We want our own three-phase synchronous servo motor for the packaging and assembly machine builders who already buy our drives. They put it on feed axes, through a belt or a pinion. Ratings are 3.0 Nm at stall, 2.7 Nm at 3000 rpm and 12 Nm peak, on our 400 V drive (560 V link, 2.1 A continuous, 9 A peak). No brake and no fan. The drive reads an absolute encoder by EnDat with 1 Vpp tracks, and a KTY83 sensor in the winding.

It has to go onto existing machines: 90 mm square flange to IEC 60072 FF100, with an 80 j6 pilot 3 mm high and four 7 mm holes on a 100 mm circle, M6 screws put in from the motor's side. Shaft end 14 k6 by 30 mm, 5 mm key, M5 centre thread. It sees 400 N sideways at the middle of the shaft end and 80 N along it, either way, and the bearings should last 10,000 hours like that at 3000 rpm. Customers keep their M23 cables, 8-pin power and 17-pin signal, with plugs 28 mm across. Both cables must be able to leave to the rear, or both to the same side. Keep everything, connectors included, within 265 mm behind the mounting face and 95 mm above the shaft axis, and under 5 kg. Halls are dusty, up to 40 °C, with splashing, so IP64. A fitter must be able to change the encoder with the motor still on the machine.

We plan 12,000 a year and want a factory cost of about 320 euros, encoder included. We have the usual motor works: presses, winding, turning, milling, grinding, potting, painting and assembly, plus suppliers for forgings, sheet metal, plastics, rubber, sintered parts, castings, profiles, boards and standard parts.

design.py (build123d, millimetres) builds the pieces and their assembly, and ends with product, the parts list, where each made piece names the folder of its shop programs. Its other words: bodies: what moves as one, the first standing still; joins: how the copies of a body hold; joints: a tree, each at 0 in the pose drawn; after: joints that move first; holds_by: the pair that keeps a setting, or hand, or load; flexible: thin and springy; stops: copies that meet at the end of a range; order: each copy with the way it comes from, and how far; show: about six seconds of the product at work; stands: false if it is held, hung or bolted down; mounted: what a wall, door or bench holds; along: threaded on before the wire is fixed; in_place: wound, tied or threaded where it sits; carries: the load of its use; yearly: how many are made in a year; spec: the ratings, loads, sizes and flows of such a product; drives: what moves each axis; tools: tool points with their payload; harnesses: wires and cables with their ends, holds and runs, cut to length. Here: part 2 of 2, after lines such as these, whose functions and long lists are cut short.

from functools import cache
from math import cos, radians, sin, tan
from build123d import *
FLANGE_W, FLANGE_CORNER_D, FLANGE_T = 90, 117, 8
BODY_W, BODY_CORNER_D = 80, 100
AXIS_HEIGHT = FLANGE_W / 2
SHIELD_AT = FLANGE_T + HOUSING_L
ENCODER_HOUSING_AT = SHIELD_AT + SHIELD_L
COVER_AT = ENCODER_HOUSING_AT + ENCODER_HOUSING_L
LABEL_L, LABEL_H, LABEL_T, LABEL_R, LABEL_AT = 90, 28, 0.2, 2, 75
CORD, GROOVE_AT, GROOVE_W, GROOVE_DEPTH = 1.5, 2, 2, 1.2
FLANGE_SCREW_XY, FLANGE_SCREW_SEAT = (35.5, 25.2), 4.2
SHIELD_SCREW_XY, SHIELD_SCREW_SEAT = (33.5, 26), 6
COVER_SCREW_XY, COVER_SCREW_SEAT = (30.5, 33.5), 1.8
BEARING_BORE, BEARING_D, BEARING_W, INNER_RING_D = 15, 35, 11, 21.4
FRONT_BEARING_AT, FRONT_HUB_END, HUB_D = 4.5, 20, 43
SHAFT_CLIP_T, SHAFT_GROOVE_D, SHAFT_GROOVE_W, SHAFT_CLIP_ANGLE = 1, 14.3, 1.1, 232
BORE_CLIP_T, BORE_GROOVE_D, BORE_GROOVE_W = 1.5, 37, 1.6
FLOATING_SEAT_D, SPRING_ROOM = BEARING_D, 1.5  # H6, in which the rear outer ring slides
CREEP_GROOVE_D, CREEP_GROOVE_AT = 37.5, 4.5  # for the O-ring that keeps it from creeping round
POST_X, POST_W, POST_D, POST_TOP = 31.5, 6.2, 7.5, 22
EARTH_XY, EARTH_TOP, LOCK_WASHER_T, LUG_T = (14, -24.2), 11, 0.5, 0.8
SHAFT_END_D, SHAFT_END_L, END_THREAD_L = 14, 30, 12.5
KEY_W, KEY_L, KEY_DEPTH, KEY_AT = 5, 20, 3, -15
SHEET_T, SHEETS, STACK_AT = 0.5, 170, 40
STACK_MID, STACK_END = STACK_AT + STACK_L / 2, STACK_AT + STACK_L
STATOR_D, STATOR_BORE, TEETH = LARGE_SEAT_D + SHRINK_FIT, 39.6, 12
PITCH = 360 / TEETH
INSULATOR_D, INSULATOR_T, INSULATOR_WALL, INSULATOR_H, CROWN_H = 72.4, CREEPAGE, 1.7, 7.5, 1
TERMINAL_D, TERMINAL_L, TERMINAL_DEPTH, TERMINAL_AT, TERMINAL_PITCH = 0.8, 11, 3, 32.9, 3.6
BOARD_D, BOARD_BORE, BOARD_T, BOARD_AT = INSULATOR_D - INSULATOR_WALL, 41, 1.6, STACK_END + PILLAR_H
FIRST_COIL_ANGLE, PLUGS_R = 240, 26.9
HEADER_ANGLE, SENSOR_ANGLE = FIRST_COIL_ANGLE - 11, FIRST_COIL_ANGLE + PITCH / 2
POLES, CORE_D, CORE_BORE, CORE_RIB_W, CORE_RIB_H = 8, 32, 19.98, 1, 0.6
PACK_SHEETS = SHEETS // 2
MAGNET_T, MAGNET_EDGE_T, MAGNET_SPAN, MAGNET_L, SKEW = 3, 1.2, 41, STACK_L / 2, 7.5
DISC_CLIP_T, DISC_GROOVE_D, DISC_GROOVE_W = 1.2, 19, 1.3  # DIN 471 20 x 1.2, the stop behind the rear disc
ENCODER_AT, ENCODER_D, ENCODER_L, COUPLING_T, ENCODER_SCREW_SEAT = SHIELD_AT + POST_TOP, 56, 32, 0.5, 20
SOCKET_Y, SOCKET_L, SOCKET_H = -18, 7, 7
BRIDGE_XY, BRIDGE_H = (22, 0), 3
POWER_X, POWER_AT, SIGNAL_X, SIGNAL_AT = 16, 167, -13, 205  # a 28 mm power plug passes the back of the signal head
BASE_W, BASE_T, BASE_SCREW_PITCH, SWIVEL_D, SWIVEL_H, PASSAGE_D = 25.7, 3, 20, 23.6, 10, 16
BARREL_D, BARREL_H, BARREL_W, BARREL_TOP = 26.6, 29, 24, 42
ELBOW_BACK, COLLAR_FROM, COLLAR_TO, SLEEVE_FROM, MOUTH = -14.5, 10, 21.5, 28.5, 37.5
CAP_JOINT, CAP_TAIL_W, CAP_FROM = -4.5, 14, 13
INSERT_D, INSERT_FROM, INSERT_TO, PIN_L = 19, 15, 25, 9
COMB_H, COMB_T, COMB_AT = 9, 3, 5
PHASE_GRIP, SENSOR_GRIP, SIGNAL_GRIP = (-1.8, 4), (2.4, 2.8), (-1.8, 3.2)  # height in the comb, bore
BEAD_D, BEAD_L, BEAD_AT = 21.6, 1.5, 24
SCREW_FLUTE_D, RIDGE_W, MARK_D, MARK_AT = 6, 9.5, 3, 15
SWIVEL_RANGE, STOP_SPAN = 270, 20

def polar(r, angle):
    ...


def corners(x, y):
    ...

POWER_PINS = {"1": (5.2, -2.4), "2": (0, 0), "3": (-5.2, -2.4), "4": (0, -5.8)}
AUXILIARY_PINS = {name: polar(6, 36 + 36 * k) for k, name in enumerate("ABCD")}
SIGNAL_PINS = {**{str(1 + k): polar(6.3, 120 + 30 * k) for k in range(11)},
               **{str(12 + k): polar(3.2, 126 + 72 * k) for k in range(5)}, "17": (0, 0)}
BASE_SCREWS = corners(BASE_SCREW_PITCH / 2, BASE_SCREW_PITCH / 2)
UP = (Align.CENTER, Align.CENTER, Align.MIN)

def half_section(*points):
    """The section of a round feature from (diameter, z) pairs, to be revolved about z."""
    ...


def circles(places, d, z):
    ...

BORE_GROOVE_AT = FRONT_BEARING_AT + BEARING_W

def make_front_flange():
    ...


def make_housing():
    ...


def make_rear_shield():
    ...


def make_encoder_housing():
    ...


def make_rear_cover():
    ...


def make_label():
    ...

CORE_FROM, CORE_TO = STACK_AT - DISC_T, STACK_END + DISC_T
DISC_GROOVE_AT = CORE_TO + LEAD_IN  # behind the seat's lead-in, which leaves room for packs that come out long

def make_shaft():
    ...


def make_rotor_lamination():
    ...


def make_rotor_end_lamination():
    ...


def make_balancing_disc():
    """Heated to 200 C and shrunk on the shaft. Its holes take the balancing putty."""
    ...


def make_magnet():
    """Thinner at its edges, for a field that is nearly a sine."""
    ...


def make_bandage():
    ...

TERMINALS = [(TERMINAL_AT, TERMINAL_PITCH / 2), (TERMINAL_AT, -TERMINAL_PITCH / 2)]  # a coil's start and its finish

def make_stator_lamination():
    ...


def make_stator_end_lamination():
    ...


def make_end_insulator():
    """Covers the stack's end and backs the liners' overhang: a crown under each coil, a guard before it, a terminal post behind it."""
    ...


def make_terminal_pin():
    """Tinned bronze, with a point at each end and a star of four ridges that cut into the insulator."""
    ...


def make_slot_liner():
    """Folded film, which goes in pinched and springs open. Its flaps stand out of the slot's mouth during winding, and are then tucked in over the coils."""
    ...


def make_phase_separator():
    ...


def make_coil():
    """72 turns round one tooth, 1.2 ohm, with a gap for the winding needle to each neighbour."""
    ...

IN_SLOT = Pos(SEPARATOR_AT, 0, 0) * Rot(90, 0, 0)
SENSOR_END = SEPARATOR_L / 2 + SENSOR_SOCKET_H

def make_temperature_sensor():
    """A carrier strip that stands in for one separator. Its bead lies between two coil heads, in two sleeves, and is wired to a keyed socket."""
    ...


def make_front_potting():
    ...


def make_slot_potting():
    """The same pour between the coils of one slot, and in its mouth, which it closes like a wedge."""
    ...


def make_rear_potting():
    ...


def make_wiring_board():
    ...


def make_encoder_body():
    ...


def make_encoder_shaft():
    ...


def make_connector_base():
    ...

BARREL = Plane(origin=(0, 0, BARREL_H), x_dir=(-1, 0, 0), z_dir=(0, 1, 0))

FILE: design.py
@cache
def connector_head():
    """Elbow and back cap together. The mouth faces +y."""
    with BuildPart() as elbow:
        # barrel with its ridge and back cap; in plan a rounded back, two cheeks and two flats
        with BuildSketch(BARREL.offset(ELBOW_BACK - 1)):
            Circle(BARREL_D / 2)
        extrude(amount=COLLAR_TO - ELBOW_BACK + 1)
        chamfer(elbow.edges().sort_by(Axis.Y)[-1], 1)
        with BuildSketch(BARREL.offset(ELBOW_BACK - 1)):
            Rectangle(RIDGE_W, BARREL_D / 2 + 1, align=(Align.CENTER, Align.MIN))
        extrude(amount=COLLAR_TO - ELBOW_BACK - 0.5)
        with BuildSketch(BARREL):
            with Locations((0, CAP_FROM - BARREL_H)):
                RectangleRounded(CAP_TAIL_W, CAP_TAIL_W, 1.5, align=(Align.CENTER, Align.MIN))
        extrude(amount=ELBOW_BACK - 1)
        side = [(6.5, ELBOW_BACK + 2.5), (BARREL_W / 2, CAP_JOINT), (BARREL_W / 2, COLLAR_FROM), (BARREL_D / 2 + 1, COLLAR_FROM + 1),
                (BARREL_D / 2 + 1, MOUTH)]
        with BuildSketch():
            with BuildLine():
                flanks = Polyline(*side, *[(-x, y) for x, y in side[::-1]])
                ThreePointArc(flanks @ 1, (0, ELBOW_BACK), flanks @ 0)
            make_face()
        extrude(amount=BARREL_H + BARREL_D, mode=Mode.INTERSECT)
        # neck behind the thread
        revolve(BARREL.location * half_section((0, COLLAR_TO), (24.6, COLLAR_TO), (24.6, SLEEVE_FROM - 2.5), (23.4, SLEEVE_FROM - 2), (23.4, SLEEVE_FROM),
                                               (0, SLEEVE_FROM)), Axis(BARREL.origin, BARREL.z_dir))
        split(bisect_by=Plane.XY.offset(BARREL_TOP), keep=Keep.BOTTOM)
        # upright, fluted for the screws
        revolve(half_section((0, 4), (20, 4), (20, 5), (19, 5), (19, SWIVEL_H), (SWIVEL_D - 0.8, SWIVEL_H), (SWIVEL_D, SWIVEL_H + 0.4),
                             (SWIVEL_D, BARREL_H), (0, BARREL_H)), Axis.Z)
        extrude(circles(BASE_SCREWS, SCREW_FLUTE_D, SWIVEL_H), 9, mode=Mode.SUBTRACT)
        # the nose that the cap latches on, and the mark on the ridge by which the plug is lined up
        with Locations((0, -SWIVEL_D / 2, CAP_FROM - 2)):
            Cone(1.2, 2, 2, align=UP)
        with Locations((0, MARK_AT, BARREL_TOP)):
            Hole(MARK_D / 2, 0.4)
        # stop lug and wire passage
        revolve(Rot(0, 0, SWIVEL_RANGE) * half_section((18, 6), (21, 6), (21, 8.5), (18, 8.5)), Axis.Z, STOP_SPAN)
        Cylinder(PASSAGE_D / 2, BARREL_H - 1, align=UP, mode=Mode.SUBTRACT)
        revolve(BARREL.location * half_section((0, -10), (10, -10), (PASSAGE_D, CAP_JOINT), (INSERT_D, CAP_JOINT), (INSERT_D, MOUTH), (0, MOUTH)),
                Axis(BARREL.origin, BARREL.z_dir), mode=Mode.SUBTRACT)
        # the neck closes round the sleeve's bead
        revolve(BARREL.location * half_section((0, BEAD_AT), (BEAD_D, BEAD_AT), (BEAD_D, BEAD_AT + BEAD_L), (BEAD_D - 0.8, BEAD_AT + BEAD_L),
                                               (BEAD_D - 0.8, MOUTH), (0, MOUTH)), Axis(BARREL.origin, BARREL.z_dir), mode=Mode.SUBTRACT)
    return elbow.part


def cap_outline():
    with BuildSketch(BARREL.offset(CAP_JOINT)) as outline:
        Circle(BARREL_D / 2)
        Rectangle(BARREL_D, BARREL_D, align=(Align.CENTER, Align.MIN))
        with Locations((0, CAP_FROM - BARREL_H)):
            RectangleRounded(CAP_TAIL_W, CAP_TAIL_W, 1.5, align=(Align.CENTER, Align.MIN))
    return outline.sketch


def make_connector_elbow():
    """Open at the back, where the wired insert goes in."""
    with BuildPart() as elbow:
        add(connector_head())
        extrude(cap_outline(), ELBOW_BACK, mode=Mode.SUBTRACT)
    return elbow.part


def make_connector_cap():
    """Shuts the elbow and holds the insert home."""
    with BuildPart() as cap:
        add(connector_head())
        extrude(cap_outline(), ELBOW_BACK, mode=Mode.INTERSECT)
    return cap.part


def make_connector_sleeve():
    """The plated M23 x 1 thread that takes the cable plug's nut."""
    with BuildPart() as sleeve:
        revolve(half_section((INSERT_D, BEAD_AT), (BEAD_D, BEAD_AT), (BEAD_D, BEAD_AT + BEAD_L), (BEAD_D - 0.8, BEAD_AT + BEAD_L), (BEAD_D - 0.8, SLEEVE_FROM),
                             (22, SLEEVE_FROM), (23, SLEEVE_FROM + 0.5), (23, MOUTH - 0.7), (21.6, MOUTH), (20.2, MOUTH), (20.2, SLEEVE_FROM + 1),
                             (INSERT_D, SLEEVE_FROM + 1), (INSERT_D, INSERT_TO + 1), (INSERT_D - 1.2, INSERT_TO + 1), (INSERT_D - 1.2, INSERT_TO),
                             (INSERT_D, INSERT_TO)), Axis.Z)
        with Locations((0, 9.7, SLEEVE_FROM)):  # key
            Box(2, 1.6, 7, align=UP)
    return sleeve.part


def insert(groups, grips):
    """Its contacts are crimped on the leads and clipped in. Two arms reach back to the cap; the leads snap into a comb between them."""
    d = INSERT_D - 0.1
    with BuildPart() as part:
        extrude(circles([(0, 0)], d, INSERT_FROM), INSERT_TO - INSERT_FROM)
        with BuildSketch(Plane.XY.offset(CAP_JOINT)):
            Rectangle(INSERT_D, COMB_H)
            Circle(d / 2, mode=Mode.INTERSECT)
            Circle(PASSAGE_D / 2, mode=Mode.SUBTRACT)
        extrude(amount=INSERT_FROM - CAP_JOINT)
        with BuildSketch(Plane.XY.offset(COMB_AT)):
            Rectangle(PASSAGE_D + 0.2, COMB_H)
            for height, bore in grips:
                with Locations(Pos(0, height) * Rot(0, 0, 0 if height > 0 else 180)):
                    Circle(bore / 2, mode=Mode.SUBTRACT)
                    Rectangle(0.4 * bore, COMB_H, align=(Align.CENTER, Align.MIN), mode=Mode.SUBTRACT)
        extrude(amount=COMB_T / 2, both=True)
        for pins, pin_d in groups:
            extrude(circles(pins.values(), pin_d, INSERT_TO), PIN_L)
    return part.part


def make_power_insert():
    return insert([(POWER_PINS, 2), (AUXILIARY_PINS, 1)], [PHASE_GRIP, SENSOR_GRIP])


def make_signal_insert():
    return insert([(SIGNAL_PINS, 1)], [SIGNAL_GRIP])


# ---------------------------------------------------------------- standard parts

def make_bearing_inner():
    with BuildPart() as ring:
        Cylinder(INNER_RING_D / 2, BEARING_W, align=UP)
        Hole(BEARING_BORE / 2)
    return ring.part


def make_bearing_outer():
    with BuildPart() as ring:
        Cylinder(BEARING_D / 2, BEARING_W, align=UP)
        chamfer(ring.edges().filter_by(GeomType.CIRCLE), 0.3)
        Hole(INNER_RING_D / 2 + 0.05)
    return ring.part


def external_circlip(groove_d, thickness, back_w, lug_d, eye_d, lug_angle):
    """DIN 471, as it sits in its groove."""
    r = groove_d / 2
    lugs = [polar(r + lug_d / 2 + 0.1, angle) for angle in (-lug_angle, lug_angle)]
    with BuildPart() as clip:
        with BuildSketch():
            with Locations((-0.5, 0)):
                Circle(r + back_w - 0.5)
            with Locations(*lugs):
                Circle(lug_d / 2)
                Circle(eye_d / 2, mode=Mode.SUBTRACT)
            Circle(r, mode=Mode.SUBTRACT)
            Rectangle(2 * r, 1.8, align=(Align.MIN, Align.CENTER), mode=Mode.SUBTRACT)
        extrude(amount=thickness)
    return clip.part


def make_shaft_circlip():
    return external_circlip(SHAFT_GROOVE_D, SHAFT_CLIP_T, back_w=2.2, lug_d=3.6, eye_d=1.7, lug_angle=17)


def make_disc_circlip():
    return external_circlip(DISC_GROOVE_D, DISC_CLIP_T, back_w=2.6, lug_d=3.9, eye_d=2, lug_angle=14)


def make_bore_circlip():
    r = BORE_GROOVE_D / 2
    lugs = [polar(r - 3, angle) for angle in (-22, 22)]
    with BuildPart() as clip:
        with BuildSketch():
            Circle(r)
            with Locations((0.7, 0)):
                Circle(r - 2.7, mode=Mode.SUBTRACT)
            with Locations(*lugs):
                Circle(2.5)
                Circle(1.25, mode=Mode.SUBTRACT)
            Rectangle(2 * r, 7.4, align=(Align.MIN, Align.CENTER), mode=Mode.SUBTRACT)
        extrude(amount=BORE_CLIP_T)
    return clip.part


def make_wave_spring():
    """Three waves of 0.4 strip, 3 high when free; drawn 0.1 into the bearing and into the shield."""
    strip, middle = 0.4, (SPRING_ROOM - 0.4) / 2
    with BuildPart() as spring:
        for start in range(0, 360, 120):
            rims = [Edge.make_spline([Vector(*polar(r, start + a), middle + (middle + 0.1) * cos(radians(3 * a))) for a in range(0, 121, 10)])
                    for r in (13.35, 17.15)]
            add(Solid.extrude(Face.make_surface_from_curves(*rims), (0, 0, strip)))
    return spring.part


def make_key():
    with BuildPart() as key:
        with BuildSketch(Plane.YZ):
            SlotOverall(KEY_L, KEY_W, rotation=90)
        extrude(amount=KEY_W)
        chamfer(key.edges().group_by(Axis.X)[0] + key.edges().group_by(Axis.X)[-1], 0.3)
    return key.part


def make_lock_washer():
    """Its teeth bite into the shield under the earth lug."""
    with BuildPart() as washer:
        Cylinder(4, LOCK_WASHER_T, align=UP)
        Hole(2.15)
        with PolarLocations(4, 12):
            Box(1.8, 0.5, 2, mode=Mode.SUBTRACT)
    return washer.part


def make_o_ring(bore):
    with BuildPart() as ring:
        Torus((bore + CORD) / 2, CORD / 2)
    return ring.part


def make_cap_screw(d, length):
    """ISO 4762"""
    head_d, key = {3: (5.5, 2.5), 4: (7, 3), 5: (8.5, 4)}[d]
    with BuildPart() as screw:
        Cylinder(head_d / 2, d, align=UP)
        chamfer(screw.edges().sort_by(Axis.Z)[-1], d / 10)
        extrude(circles([(0, 0)], d, 0), -length)
        with BuildSketch(Plane.XY.offset(d)):
            RegularPolygon(key / 2, 6, major_radius=False)
        extrude(amount=-0.55 * d, mode=Mode.SUBTRACT)
    return screw.part


def make_button_screw():
    """ISO 7380 M3 x 8"""
    with BuildPart() as screw:
        revolve(half_section((0, -8), (3, -8), (3, 0), (5.7, 0), (5.7, 0.25), (5.2, 0.65), (2.6, 1.65), (0, 1.65)), Axis.Z)
        with BuildSketch(Plane.XY.offset(1.65)):
            RegularPolygon(1, 6, major_radius=False)
        extrude(amount=-1.1, mode=Mode.SUBTRACT)
    return screw.part


# ---------------------------------------------------------------- places

def station(behind_face, turn=0):
    """A place on the shaft line, so far behind the mounting face."""
    return Plane(origin=(0, behind_face, AXIS_HEIGHT), x_dir=(-1, 0, 0), z_dir=(0, 1, 0)).location * Rot(0, 0, turn)


def spot(place, x=0, y=0, z=0):
    return [round(v, 2) for v in (place * Pos(x, y, z)).position]


FLIP = Rot(180, 0, 0)
POWER = Pos(POWER_X, POWER_AT, AXIS_HEIGHT + BODY_W / 2)
SIGNAL = Pos(SIGNAL_X, SIGNAL_AT, AXIS_HEIGHT + BODY_W / 2)
EARTH = station(SHIELD_AT + EARTH_TOP) * Pos(*EARTH_XY)
SLOT_ANGLES = [PITCH * (k + 0.5) for k in range(TEETH)]
COIL_ANGLES = [FIRST_COIL_ANGLE - PITCH * k for k in range(TEETH)]
PACKS = [(STACK_AT, 0), (STACK_MID, SKEW)]
MAGNETS = [(at, turn + 360 / POLES * k) for at, turn in PACKS for k in range(POLES)]
SEAL_AT = GROOVE_AT + GROOVE_W / 2

if __name__ == "__main__":
    stator_lamination, rotor_lamination, rotor_end = make_stator_lamination(), make_rotor_lamination(), make_rotor_end_lamination()
    insulator, liner, terminal, slot_resin = make_end_insulator(), make_slot_liner(), make_terminal_pin(), make_slot_potting()
    coil, separator, magnet, disc = make_coil(), make_phase_separator(), make_magnet(), make_balancing_disc()
    inner_ring, outer_ring = make_bearing_inner(), make_bearing_outer()
    base, elbow, cap, sleeve = make_connector_base(), make_connector_elbow(), make_connector_cap(), make_connector_sleeve()
    small_ring, large_ring, connector_ring = make_o_ring(70), make_o_ring(71), make_o_ring(18)
    body_screw, cover_screw, coupling_screw, button_screw = make_cap_screw(4, 16), make_cap_screw(3, 40), make_cap_screw(3, 6), make_button_screw()
    assembly = Compound(children=[
        station(FLANGE_T) * make_housing(),  # Housing-1
        station(0) * make_front_flange(),  # Front flange-1
        station(SHIELD_AT) * make_rear_shield(),  # Rear shield-1
        station(ENCODER_HOUSING_AT) * make_encoder_housing(),  # Encoder housing-1
        station(COVER_AT) * make_rear_cover(),  # Rear cover-1
        Pos(BODY_W / 2, LABEL_AT, AXIS_HEIGHT) * Plane.YZ.location * make_label(),  # Label-1
        *[station(STACK_AT + SHEET_T * k) * stator_lamination for k in range(SHEETS - 1)],  # Stator lamination
        station(STACK_END - SHEET_T) * make_stator_end_lamination(),  # Stator end lamination-1
        station(STACK_AT) * FLIP * insulator,  # End insulator-1
        station(STACK_END) * insulator,  # End insulator-2
        *[station(STACK_END + INSULATOR_H - TERMINAL_DEPTH, angle) * Pos(*xy) * terminal for angle in COIL_ANGLES for xy in TERMINALS],  # Terminal pin
        *[station(STACK_MID, angle) * liner for angle in SLOT_ANGLES],  # Slot liner
        *[station(STACK_MID, angle) * coil for angle in COIL_ANGLES],  # Coil
        *[station(STACK_MID, SENSOR_ANGLE + PITCH * k) * IN_SLOT * separator for k in range(1, TEETH)],  # Phase separator
        station(STACK_MID, SENSOR_ANGLE) * IN_SLOT * make_temperature_sensor(),  # Temperature sensor-1
        station(STACK_MID) * make_front_potting(),  # Front potting-1
        *[station(STACK_MID, SENSOR_ANGLE + PITCH * (k + 1)) * slot_resin for k in range(TEETH)],  # Slot potting
        station(STACK_MID) * make_rear_potting(),  # Rear potting-1
        station(BOARD_AT) * make_wiring_board(),  # Wiring board-1
        station(0) * make_shaft(),  # Shaft-1
        station(KEY_AT) * Pos(SHAFT_END_D / 2 - KEY_DEPTH, 0) * make_key(),  # Key-1
        *[station(at + SHEET_T * k, turn) * rotor_lamination for at, turn in PACKS for k in range(PACK_SHEETS - 1)],  # Rotor lamination
        *[station(at + MAGNET_L - SHEET_T, turn) * rotor_end for at, turn in PACKS],  # Rotor end lamination
        *[station(at) * disc for at in (CORE_FROM, STACK_END)],  # Balancing disc
        station(DISC_GROOVE_AT) * make_disc_circlip(),  # Disc circlip-1
        *[station(at, angle) * magnet for at, angle in MAGNETS],  # Magnet
        station(STACK_AT) * make_bandage(),  # Bandage-1
        *[station(at) * inner_ring for at in (FRONT_BEARING_AT, SHIELD_AT)],  # Bearing inner ring
        *[station(at) * outer_ring for at in (FRONT_BEARING_AT, SHIELD_AT)],  # Bearing outer ring
        station(FRONT_BEARING_AT - SHAFT_CLIP_T, SHAFT_CLIP_ANGLE) * make_shaft_circlip(),  # Shaft circlip-1
        station(BORE_GROOVE_AT, 90) * make_bore_circlip(),  # Bore circlip-1
        station(SHIELD_AT + BEARING_W) * make_wave_spring(),  # Wave spring-1
        station(SHIELD_AT + CREEP_GROOVE_AT + GROOVE_W / 2) * make_o_ring(BEARING_D),  # Bearing O-ring-1
        station(ENCODER_AT) * make_encoder_body(),  # Encoder body-1
        station(ENCODER_AT) * make_encoder_shaft(),  # Encoder shaft-1
        POWER * base,  # Power base-1
        POWER * elbow,  # Power elbow-1
        POWER * cap,  # Power cap-1
        POWER * BARREL.location * sleeve,  # Power sleeve-1
        POWER * BARREL.location * make_power_insert(),  # Power insert-1
        SIGNAL * Rot(0, 0, 180) * base,  # Signal base-1
        SIGNAL * elbow,  # Signal elbow-1
        SIGNAL * cap,  # Signal cap-1
        SIGNAL * BARREL.location * sleeve,  # Signal sleeve-1
        SIGNAL * BARREL.location * make_signal_insert(),  # Signal insert-1
        *[station(at) * small_ring for at in (FLANGE_T + SEAL_AT, ENCODER_HOUSING_AT - SEAL_AT)],  # Small body seal
        *[station(at) * large_ring for at in (SHIELD_AT - SEAL_AT, COVER_AT - GROOVE_DEPTH / 2)],  # Large body seal
        *[place * Pos(0, 0, GROOVE_DEPTH / 2) * connector_ring for place in (POWER, SIGNAL)],  # Connector seal
        *[station(FLANGE_SCREW_SEAT) * Pos(*xy) * FLIP * body_screw for xy in corners(*FLANGE_SCREW_XY)],  # Flange screw
        *[station(SHIELD_AT + SHIELD_SCREW_SEAT) * Pos(*xy) * body_screw for xy in corners(*SHIELD_SCREW_XY)],  # Shield screw
        *[station(COVER_AT + COVER_SCREW_SEAT) * Pos(*xy) * cover_screw for xy in corners(*COVER_SCREW_XY)],  # Cover screw
        *[place * Pos(*xy, BASE_T) * button_screw for place in (POWER, SIGNAL) for xy in BASE_SCREWS],  # Connector screw
        *[station(ENCODER_AT + COUPLING_T) * Pos(x, 0) * coupling_screw for x in (POST_X, -POST_X)],  # Coupling screw
        station(ENCODER_AT + ENCODER_SCREW_SEAT) * make_cap_screw(5, 40),  # Encoder screw-1
        EARTH * make_lock_washer(),  # Earth lock washer-1
        EARTH * Pos(0, 0, LOCK_WASHER_T + LUG_T) * make_cap_screw(4, 8),  # Earth screw-1
    ])


def copies(name, last, first=1):
    return [f"{name}-{k}" for k in range(first, last + 1)]


def put(names, way, travel):
    return {"put": [names] if isinstance(names, str) else names, "from": way, "travel": travel}


def connector_screws(first):
    """They go in beside the head. It is then swivelled by 45 degrees to let the driver down on each pair"""
    return [{"put": [f"Connector screw-{first + k}"], "path": [[0, 0, 9], [0.8 * x, 0, 0] if y > 0 else [0, -8, 0], [0, 0, 40]]}
            for k, (x, y) in enumerate(BASE_SCREWS)]


def outward(angle):
    x, y = polar(1, angle)
    return [round(-x, 4), 0, round(y, 4)]


def made(folder, material, finish, **more):
    return {"folder": folder, "material": material, "finish": finish, **more}


def connector(name, kind):
    unit = f"M23 angled receptacle with friction swivel and crimp contacts, {kind}"
    return {f"{name} base": {"bought": unit, "material": "zinc", "finish": "black paint", "grams": 16},
            f"{name} elbow": {"bought": unit, "material": "zinc", "finish": "black paint", "grams": 48},
            f"{name} cap": {"bought": unit, "material": "zinc", "finish": "black paint", "grams": 14},
            f"{name} sleeve": {"bought": unit, "material": "zinc", "finish": "nickel", "grams": 6},
            f"{name} insert": {"bought": unit, "material": "PA6-GF30 V0", "finish": "dark grey plastic", "grams": 9}}


def contacts(place, name, ways, grip):
    """Where the leads leave the crimp contacts of a connector's insert."""
    return {"on": f"{name} elbow-1", "drawn": f"{name} insert-1", "by": f"M23 {ways}",
            "at": spot(place * BARREL.location, 0, grip[0], INSERT_FROM), "out": FRONT}


def comb(place, name, grip):
    """It turns with the head, and keeps the swivel's twist off the crimps."""
    return {"by": f"{name} insert-1", "at": spot(place * BARREL.location, 0, grip[0], COMB_AT), "along": REAR}


def round_hub(r, z, *angles):
    """A service loop in the rear shield."""
    return [spot(station(SHIELD_AT + z, angle), r) for angle in angles]


def pack(name, sheets):
    """The die stacks the sheets and presses them together."""
    return {"group": name, "steps": [{"put": sheets[:1]}, *[put(sheet, REAR, 2) for sheet in sheets[1:]]]}


def receptacle(name):
    """Wired on the bench, with the head in the middle of its swivel."""
    return {"group": f"{name.lower()} receptacle", "steps": [{"put": [f"{name} {part}-1" for part in ("base", "elbow", "sleeve")]},
                                                             put(f"{name} insert-1", FRONT, 40), put(f"{name} cap-1", FRONT, 15)]}


FRONT, REAR, ABOVE = [0, -1, 0], [0, 1, 0], [0, 0, 1]
STATOR_SHEETS = [*copies("Stator lamination", SHEETS - 1), "Stator end lamination-1"]
FRONT_PACK = [*copies("Rotor lamination", PACK_SHEETS - 1), "Rotor end lamination-1"]
REAR_PACK = [*copies("Rotor lamination", SHEETS - 2, PACK_SHEETS), "Rotor end lamination-2"]
ROTOR_SHEETS = FRONT_PACK + REAR_PACK
TERMINAL_PINS, SLOT_STRIPS = copies("Terminal pin", 2 * TEETH), [*copies("Phase separator", TEETH - 1), "Temperature sensor-1"]
POWER_HEAD, SIGNAL_HEAD = ([f"{name} {part}-1" for part in ("elbow", "cap", "sleeve", "insert")] for name in ("Power", "Signal"))
ENCODER = "absolute encoder 56 mm, optical, EnDat with 1 Vpp, 5 V 0.15 A, cone 1:10, own bearings and stator coupling"
RESIN = {"bought": "mineral-filled epoxy potting resin, class F", "material": "resin", "finish": "#e4e0d4 plastic"}
# net, pin of the M23 connector, pin of the encoder's plug, colour, amps
ENCODER_WIRES = [("+5V", 7, 2, "red", 0.15), ("SENSE_5V", 1, 11, "blue", 0.01), ("0V", 10, 8, "black", 0.15), ("SENSE_0V", 4, 5, "white", 0.01),
                 ("CLOCK+", 8, 4, "violet", 0.02), ("CLOCK-", 9, 9, "yellow", 0.02), ("DATA+", 14, 12, "grey", 0.02), ("DATA-", 17, 1, "pink", 0.02),
                 ("A+", 15, 3, "green", 0.01), ("A-", 16, 10, "brown", 0.01), ("B+", 12, 7, "orange", 0.01), ("B-", 13, 6, "white-blue", 0.01)]

# Supplies, all from the servo drive, which also holds the fuses, the current and heat cut-outs and the stop circuit:
#   U, V, W   400 V from a 560 V link, 2.1 A at stall, 9 A peak: power pins 1, 4, 3 > Mini-Fit plug > wiring board > four coils a phase > star point
#   PE        power pin 2 > ring lug under the earth screw
#   T+, T-    2 mA measuring current: power pins A, B > 600 V wires in their own sleeve > Micro-Fit plug > temperature sensor;
#             C and D, for a brake, stay empty
#   +5V, 0V   0.15 A: signal pins 7, 10 > encoder, with sense lines and pairs for clock, data, sine and cosine
product = {
    "name": "Three-phase synchronous servo motor, 90 mm flange",
    "yearly": 12000,
    "pieces": {
        # joint faces, seats and the earth boss are masked, so that all pieces of the body are earthed
        "Housing": made("housing", "aluminium 6063-T6", "black paint", inside="aluminium"),
        "Front flange": made("front_flange", "aluminium A380", "aluminium"),
        "Rear shield": made("rear_shield", "aluminium A380", "black paint"),
        "Encoder housing": made("encoder_housing", "aluminium 6063-T6", "black paint"),
        "Rear cover": made("rear_cover", "aluminium A380", "black paint"),
        "Label": made("label", "PET", "#b8b8ba plastic"),
        "Stator lamination": made("stator_lamination", "electrical steel M400-50A", "steel"),
        "Stator end lamination": made("stator_end_lamination", "electrical steel M400-50A", "steel"),
        "End insulator": made("end_insulator", "PPS-GF40", "black plastic"),
        "Slot liner": made("slot_liner", "PET", "white plastic"),  # aramid-faced polyester of class F
        "Phase separator": made("phase_separator", "PET", "white plastic"),  # aramid-faced polyester of class F
        "Wiring board": made("wiring_board", "FR4", "green plastic"),
        "Shaft": made("shaft", "steel C45", "steel"),
        "Rotor lamination": made("rotor_lamination", "electrical steel M400-50A", "steel"),
        "Rotor end lamination": made("rotor_end_lamination", "electrical steel M400-50A", "steel"),
        "Balancing disc": made("balancing_disc", "aluminium 6061-T6", "aluminium"),
        "Coil": {"bought": "enamelled copper wire 0.53 mm, grade 2, class 200, 15.4 m (72 turns)", "material": "copper", "finish": "copper", "grams": 30},
        "Terminal pin": {"bought": "bobbin terminal pin 0.8 x 11, star knurled, tinned", "material": "phosphor bronze", "finish": "tin"},
        "Temperature sensor": {"bought": "winding temperature sensor KTY83-110, reinforced insulation 4 kV, on a carrier strip with Micro-Fit 2 socket",
                               "finish": "#c98a2b plastic", "grams": 2},
        "Front potting": RESIN,
        "Slot potting": RESIN,
        "Rear potting": RESIN,
        "Magnet": {"bought": "arc magnet NdFeB N42UH 42.5 x 12 x 3, nickel plated", "finish": "nickel", "grams": 9.5},
        "Bandage": {"bought": "glass banding tape 0.1 mm in epoxy, three layers", "finish": "#c9bb8a plastic", "grams": 5},
        "Key": {"bought": "parallel key DIN 6885 A 5x5x20", "material": "steel C45", "finish": "steel"},
        "Bearing inner ring": {"bought": "BEARING 6202"},  # sealed, C3
        "Bearing outer ring": {"bought": "BEARING 6202"},
        "Shaft circlip": {"bought": "circlip DIN 471 15x1", "material": "spring steel", "finish": "blackened steel", "flexible": True},
        "Disc circlip": {"bought": "circlip DIN 471 20x1.2", "material": "spring steel", "finish": "blackened steel", "flexible": True},
        "Bore circlip": {"bought": "circlip DIN 472 35x1.5", "material": "spring steel", "finish": "blackened steel", "flexible": True},
        "Wave spring": {"bought": "wave spring washer 26.7 x 34.3 x 0.4, 90 N", "material": "spring steel", "finish": "blackened steel", "flexible": True},
        "Bearing O-ring": {"bought": "ORING 35x1.5", "material": "rubber FKM"},
        "Encoder body": {"bought": ENCODER, "finish": "aluminium", "grams": 205},
        "Encoder shaft": {"bought": ENCODER, "finish": "steel", "grams": 45},
        **connector("Power", "8 pins, 630 V 30 A"),
        **connector("Signal", "17 pins, 125 V 3 A"),
        "Small body seal": {"bought": "ORING 70x1.5", "material": "rubber FKM"},
        "Large body seal": {"bought": "ORING 71x1.5", "material": "rubber FKM"},
        "Connector seal": {"bought": "ORING 18x1.5", "material": "rubber FKM"},
        # every screw but the earth screw is set with thread locker
        "Flange screw": {"bought": "ISO4762 M4x16", "finish": "zinc steel"},
        "Shield screw": {"bought": "ISO4762 M4x16", "finish": "zinc steel"},
        "Cover screw": {"bought": "ISO4762 M3x40", "finish": "blackened steel"},
        "Connector screw": {"bought": "ISO7380 M3x8", "finish": "blackened steel"},
        "Coupling screw": {"bought": "ISO4762 M3x6"},
        "Encoder screw": {"bought": "ISO4762 M5x40"},
        "Earth lock washer": {"bought": "serrated lock washer DIN 6798 A 4.3", "material": "spring steel", "finish": "zinc steel"},
        "Earth screw": {"bought": "ISO4762 M4x8", "finish": "zinc steel"},
    },
    "bodies": {
        "frame": ["Housing-1"],
        "rotor": ["Shaft-1", "Key-1", *ROTOR_SHEETS, *copies("Balancing disc", 2), *copies("Magnet", 2 * POLES), "Bandage-1",
                  *copies("Bearing inner ring", 2), "Shaft circlip-1", "Disc circlip-1", "Encoder shaft-1", "Encoder screw-1"],
        "power head": POWER_HEAD,
        "signal head": SIGNAL_HEAD,
    },

    "joins": [
        # interlocks
        *[[sheet, following, "press"] for sheets in (STATOR_SHEETS, FRONT_PACK, REAR_PACK) for sheet, following in zip(sheets, sheets[1:])],
        # the housing is shrunk on the stator's pack; the rotor's packs are pressed on
        *[[sheet, "Housing-1", "press"] for sheet in STATOR_SHEETS],
        *[[sheet, "Shaft-1", "press"] for sheet in ROTOR_SHEETS],
        ["End insulator-1", STATOR_SHEETS[0], "glue"], ["End insulator-2", STATOR_SHEETS[-1], "glue"],
        # the winder strips the wire for the wraps, which are dip-soldered before the board goes on
        *[[pin, "End insulator-2", "press"] for pin in TERMINAL_PINS],
        *[[pin, other, "solder"] for k, pin in enumerate(TERMINAL_PINS) for other in (f"Coil-{k // 2 + 1}", "Wiring board-1")],
        *[[name, resin, "glue"] for resin in ("Front potting-1", "Rear potting-1")
          for name in (*copies("Coil", TEETH), *SLOT_STRIPS, *copies("Slot potting", TEETH))],
        ["Front potting-1", "End insulator-1", "glue"], ["Rear potting-1", "End insulator-2", "glue"], ["Rear potting-1", "Wiring board-1", "glue"],
        ["Front potting-1", "Housing-1", "glue"], ["Rear potting-1", "Housing-1", "glue"],
        # the magnets are also bonded to the rotor sheets, between the ribs that take their torque
        *[["Bandage-1", name, "glue"] for name in copies("Magnet", 2 * POLES)],
        # the discs are shrunk on; the inner rings and the key are pressed
        *[[name, "Shaft-1", "press"] for name in (*copies("Balancing disc", 2), *copies("Bearing inner ring", 2), "Key-1")],
        ["Bearing outer ring-1", "Front flange-1", "glue"],  # retaining compound for 175 C
        ["Label-1", "Housing-1", "glue"],
    ],
    "joints": [
        {"name": "shaft", "type": "hinge", "on": "frame", "moves": "rotor", "at": spot(station(0)), "axis": REAR},
        {"name": "power swivel", "type": "hinge", "on": "frame", "moves": "power head", "at": spot(POWER, z=SWIVEL_H), "axis": ABOVE,
         "range": [-SWIVEL_RANGE, 0], "holds_by": ["Power base-1", "Power elbow-1"]},
        {"name": "signal swivel", "type": "hinge", "on": "frame", "moves": "signal head", "at": spot(SIGNAL, z=SWIVEL_H), "axis": ABOVE,
         "range": [180 - SWIVEL_RANGE, 180], "after": {"power swivel": -90}, "holds_by": ["Signal base-1", "Signal elbow-1"]},
    ],
    "stops": [{"joint": f"{name.lower()} swivel", "at": end - back, "between": [f"{name} elbow-1", f"{name} base-1"]}
              for name, end in (("Power", 0), ("Signal", 180)) for back in (0, SWIVEL_RANGE)],
    # 288 turns a phase and 0.66 mWb a tooth: 97 V per 1000 rpm, 3.4 Nm at 2.1 A, 13.1 Nm at 9 A; with the magnets at 80 C 91 V, 3.2 and 12.4 Nm
    "drives": [{"joint": "shaft", "by": ["Coil-1", "Magnet-1"], "rated": 2.7, "peak": 12, "speed": 18000, "brake": False}],
    "tools": [{"on": "Shaft-1", "at": spot(station(KEY_AT)), "payload_kg": 40}],  # not a weight but the side load of a belt or pinion
    "carries": [{"on": ["Shaft-1"], "newtons": 400}],
    "harnesses": [
        # loose wires, each with a loop round the hub: they twist by 135 degrees either way, and the earth wire has the most slack
        {"name": "Power", "after": "Power insert-1",
         "ends": {"m23": contacts(POWER, "Power", 8, PHASE_GRIP), "aux": contacts(POWER, "Power", 8, SENSOR_GRIP),
                  "coils": {"board": "Wiring board-1", "ref": "J1", "out": REAR, "after": "Connector screw-4"},
                  "kty": {"on": "Temperature sensor-1", "by": "Micro-Fit 2", "at": spot(station(STACK_MID + SENSOR_END, SENSOR_ANGLE), PLUGS_R),
                          "out": REAR, "row": outward(SENSOR_ANGLE), "after": "Earth screw-1"},
                  "pe": {"on": "Earth lock washer-1", "by": "ring M4", "at": spot(EARTH, z=LOCK_WASHER_T), "out": outward(45), "row": REAR,
                         "after": "Earth lock washer-1"}},
         "holds": {"head": comb(POWER, "Power", PHASE_GRIP), "sensor head": comb(POWER, "Power", SENSOR_GRIP)},
         "runs": [["m23", 10, "head"], {"via": ["aux", 10, "sensor head"], "cover": "sleeve"},
                  ["coils", 115, *round_hub(24.5, 17, 200, 180), *round_hub(30, 15, 155), spot(POWER, 2), spot(POWER, 2, 0, 16), "head"],
                  ["pe", 135, *round_hub(24.5, 12, 0), *round_hub(29, 12, 30, 60, 90), spot(POWER, -3, 2), spot(POWER, -3, 2, 16), "head"],
                  {"via": ["kty", 160, *round_hub(24.5, 18, 285, 320, 0, 40, 80), spot(POWER, -2, -4), spot(POWER, -2, -5, 20), "sensor head"],
                   "cover": "sleeve"}],
         "wires": [["U", "m23.1", "coils.2", "0.75 mm2 PTFE 600 V blue", 2.1], ["V", "m23.4", "coils.3", "0.75 mm2 PTFE 600 V brown", 2.1],
                   ["W", "m23.3", "coils.4", "0.75 mm2 PTFE 600 V black", 2.1], ["PE", "m23.2", "pe.1", "0.75 mm2 PTFE 600 V green-yellow"],
                   ["T+", "aux.A", "kty.1", "AWG24 PTFE 600 V red", 0.002], ["T-", "aux.B", "kty.2", "AWG24 PTFE 600 V white", 0.002]]},
        {"name": "Encoder", "after": "Signal insert-1",
         "ends": {"m23": contacts(SIGNAL, "Signal", 17, SIGNAL_GRIP),
                  "plug": {"on": "Encoder body-1", "by": "DF11 2x6", "at": spot(station(ENCODER_AT + ENCODER_L + SOCKET_H / 2), SOCKET_L / 2, SOCKET_Y),
                           "out": [-1, 0, 0], "row": ABOVE, "after": "Connector screw-8"}},
         "holds": {"head": comb(SIGNAL, "Signal", SIGNAL_GRIP),
                   "back": {"tie": "Encoder body-1", "at": spot(station(ENCODER_AT + ENCODER_L + BRIDGE_H + 1.7), *BRIDGE_XY), "along": ABOVE,
                            "after": "Connector screw-8"}},
         "runs": [{"via": ["plug", 28, "back", 86, spot(SIGNAL), spot(SIGNAL, z=16), "head", 10, "m23"], "cover": "twisted"}],
         "wires": [[net, f"m23.{pin}", f"plug.{way}", f"AWG28 PTFE {colour}", amps] for net, pin, way, colour, amps in ENCODER_WIRES]},
    ],
    "order": [
        {"put": ["Housing-1"]},
        pack("stator pack", STATOR_SHEETS), pack("front pack", FRONT_PACK), pack("rear pack", REAR_PACK),
        {"group": "terminal ring", "steps": [{"put": ["End insulator-2"]}, put(TERMINAL_PINS, REAR, 10)]},
        {"group": "stator", "steps": [
            {"put": ["@stator pack"]}, put("End insulator-1", FRONT, 10), put("@terminal ring", REAR, 10), put(copies("Slot liner", TEETH), REAR, 115),
            *[{"put": [name], "in_place": "wound"} for name in copies("Coil", TEETH)],
            put(SLOT_STRIPS, REAR, 115), put("Wiring board-1", REAR, 20)]},
        put("@stator", REAR, 135), {"put": ["Front potting-1"], "in_place": "poured"}, {"put": copies("Slot potting", TEETH), "in_place": "poured"},
        {"put": ["Rear potting-1"], "in_place": "poured"},
        {"group": "rotor", "steps": [
            {"put": ["Shaft-1"]}, put("Balancing disc-1", REAR, 145), put("@front pack", REAR, 135), put("@rear pack", REAR, 95),
            *[put(name, outward(angle), 10) for name, (_, angle) in zip(copies("Magnet", 2 * POLES), MAGNETS)],
            put("Balancing disc-2", REAR, 60), put("Disc circlip-1", REAR, 50), {"put": ["Bandage-1"], "in_place": "wound"},
            put(["Bearing inner ring-2", "Bearing outer ring-2"], REAR, 30)]},
        {"group": "drive end", "steps": [
            {"put": ["Front flange-1"]}, put(["Bearing inner ring-1", "Bearing outer ring-1"], REAR, 25), put("Bore circlip-1", REAR, 15),
            put("Small body seal-1", REAR, 20), put("@rotor", REAR, 60), put("Shaft circlip-1", FRONT, 45)]},
        put("@drive end", FRONT, 175), put(copies("Flange screw", 4), FRONT, 30),
        {"group": "shield", "steps": [
            {"put": ["Rear shield-1"]}, put("Wave spring-1", FRONT, 25), put("Bearing O-ring-1", FRONT, 20), put("Large body seal-1", FRONT, 15)]},
        put("@shield", REAR, 40), put(copies("Shield screw", 4), REAR, 55),
        receptacle("Power"), put("Connector seal-1", ABOVE, 10), put("@power receptacle", ABOVE, 20), *connector_screws(1),
        put("Earth lock washer-1", REAR, 35), put("Earth screw-1", REAR, 45),
        put(["Encoder body-1", "Encoder shaft-1"], REAR, 40), put("Encoder screw-1", REAR, 65), put(copies("Coupling screw", 2), REAR, 50),
        {"group": "encoder housing", "steps": [{"put": ["Encoder housing-1"]}, put("Small body seal-2", FRONT, 15)]},
        put("@encoder housing", REAR, 45),
        receptacle("Signal"), put("Connector seal-2", ABOVE, 10), put("@signal receptacle", ABOVE, 50), *connector_screws(5),
        put("Large body seal-2", REAR, 10), put("Rear cover-1", REAR, 15), put(copies("Cover screw", 4), REAR, 50),
        put("Label-1", [1, 0, 0], 10), put("Key-1", [-1, 0, 0], 10),
    ],
    "show": [{"move": {"power swivel": -180, "signal swivel": 90}, "seconds": 1.2}, {"move": {"shaft": 180}, "seconds": 0.7},
             {"move": {"shaft": 90}, "seconds": 0.6}, {"move": {"shaft": 1080}, "seconds": 2.5, "steady": True},
             {"move": {"power swivel": 0, "signal swivel": 0}, "seconds": 1.2}],
    "stands": False,
    "mounted": ["Front flange-1"],
    "spec": {"grams": 4600,
             "size": [FLANGE_W, SHAFT_END_L + SIGNAL_AT + MOUTH, AXIS_HEIGHT + BODY_W / 2 + BARREL_TOP],
             "volts": 400, "watts": 850, "ip": 64,
             "mates": [["Front flange-1", "PCD 100"], ["Shaft-1", "M5"]],
             "loads": [{"on": "Shaft-1", "newtons": 400, "way": [0, 0, -1], "at": spot(station(KEY_AT))},
                       {"on": "Shaft-1", "newtons": 80, "way": REAR, "at": spot(station(-SHAFT_END_L))}, {"joint": "shaft", "newton_metres": 12}]},
}
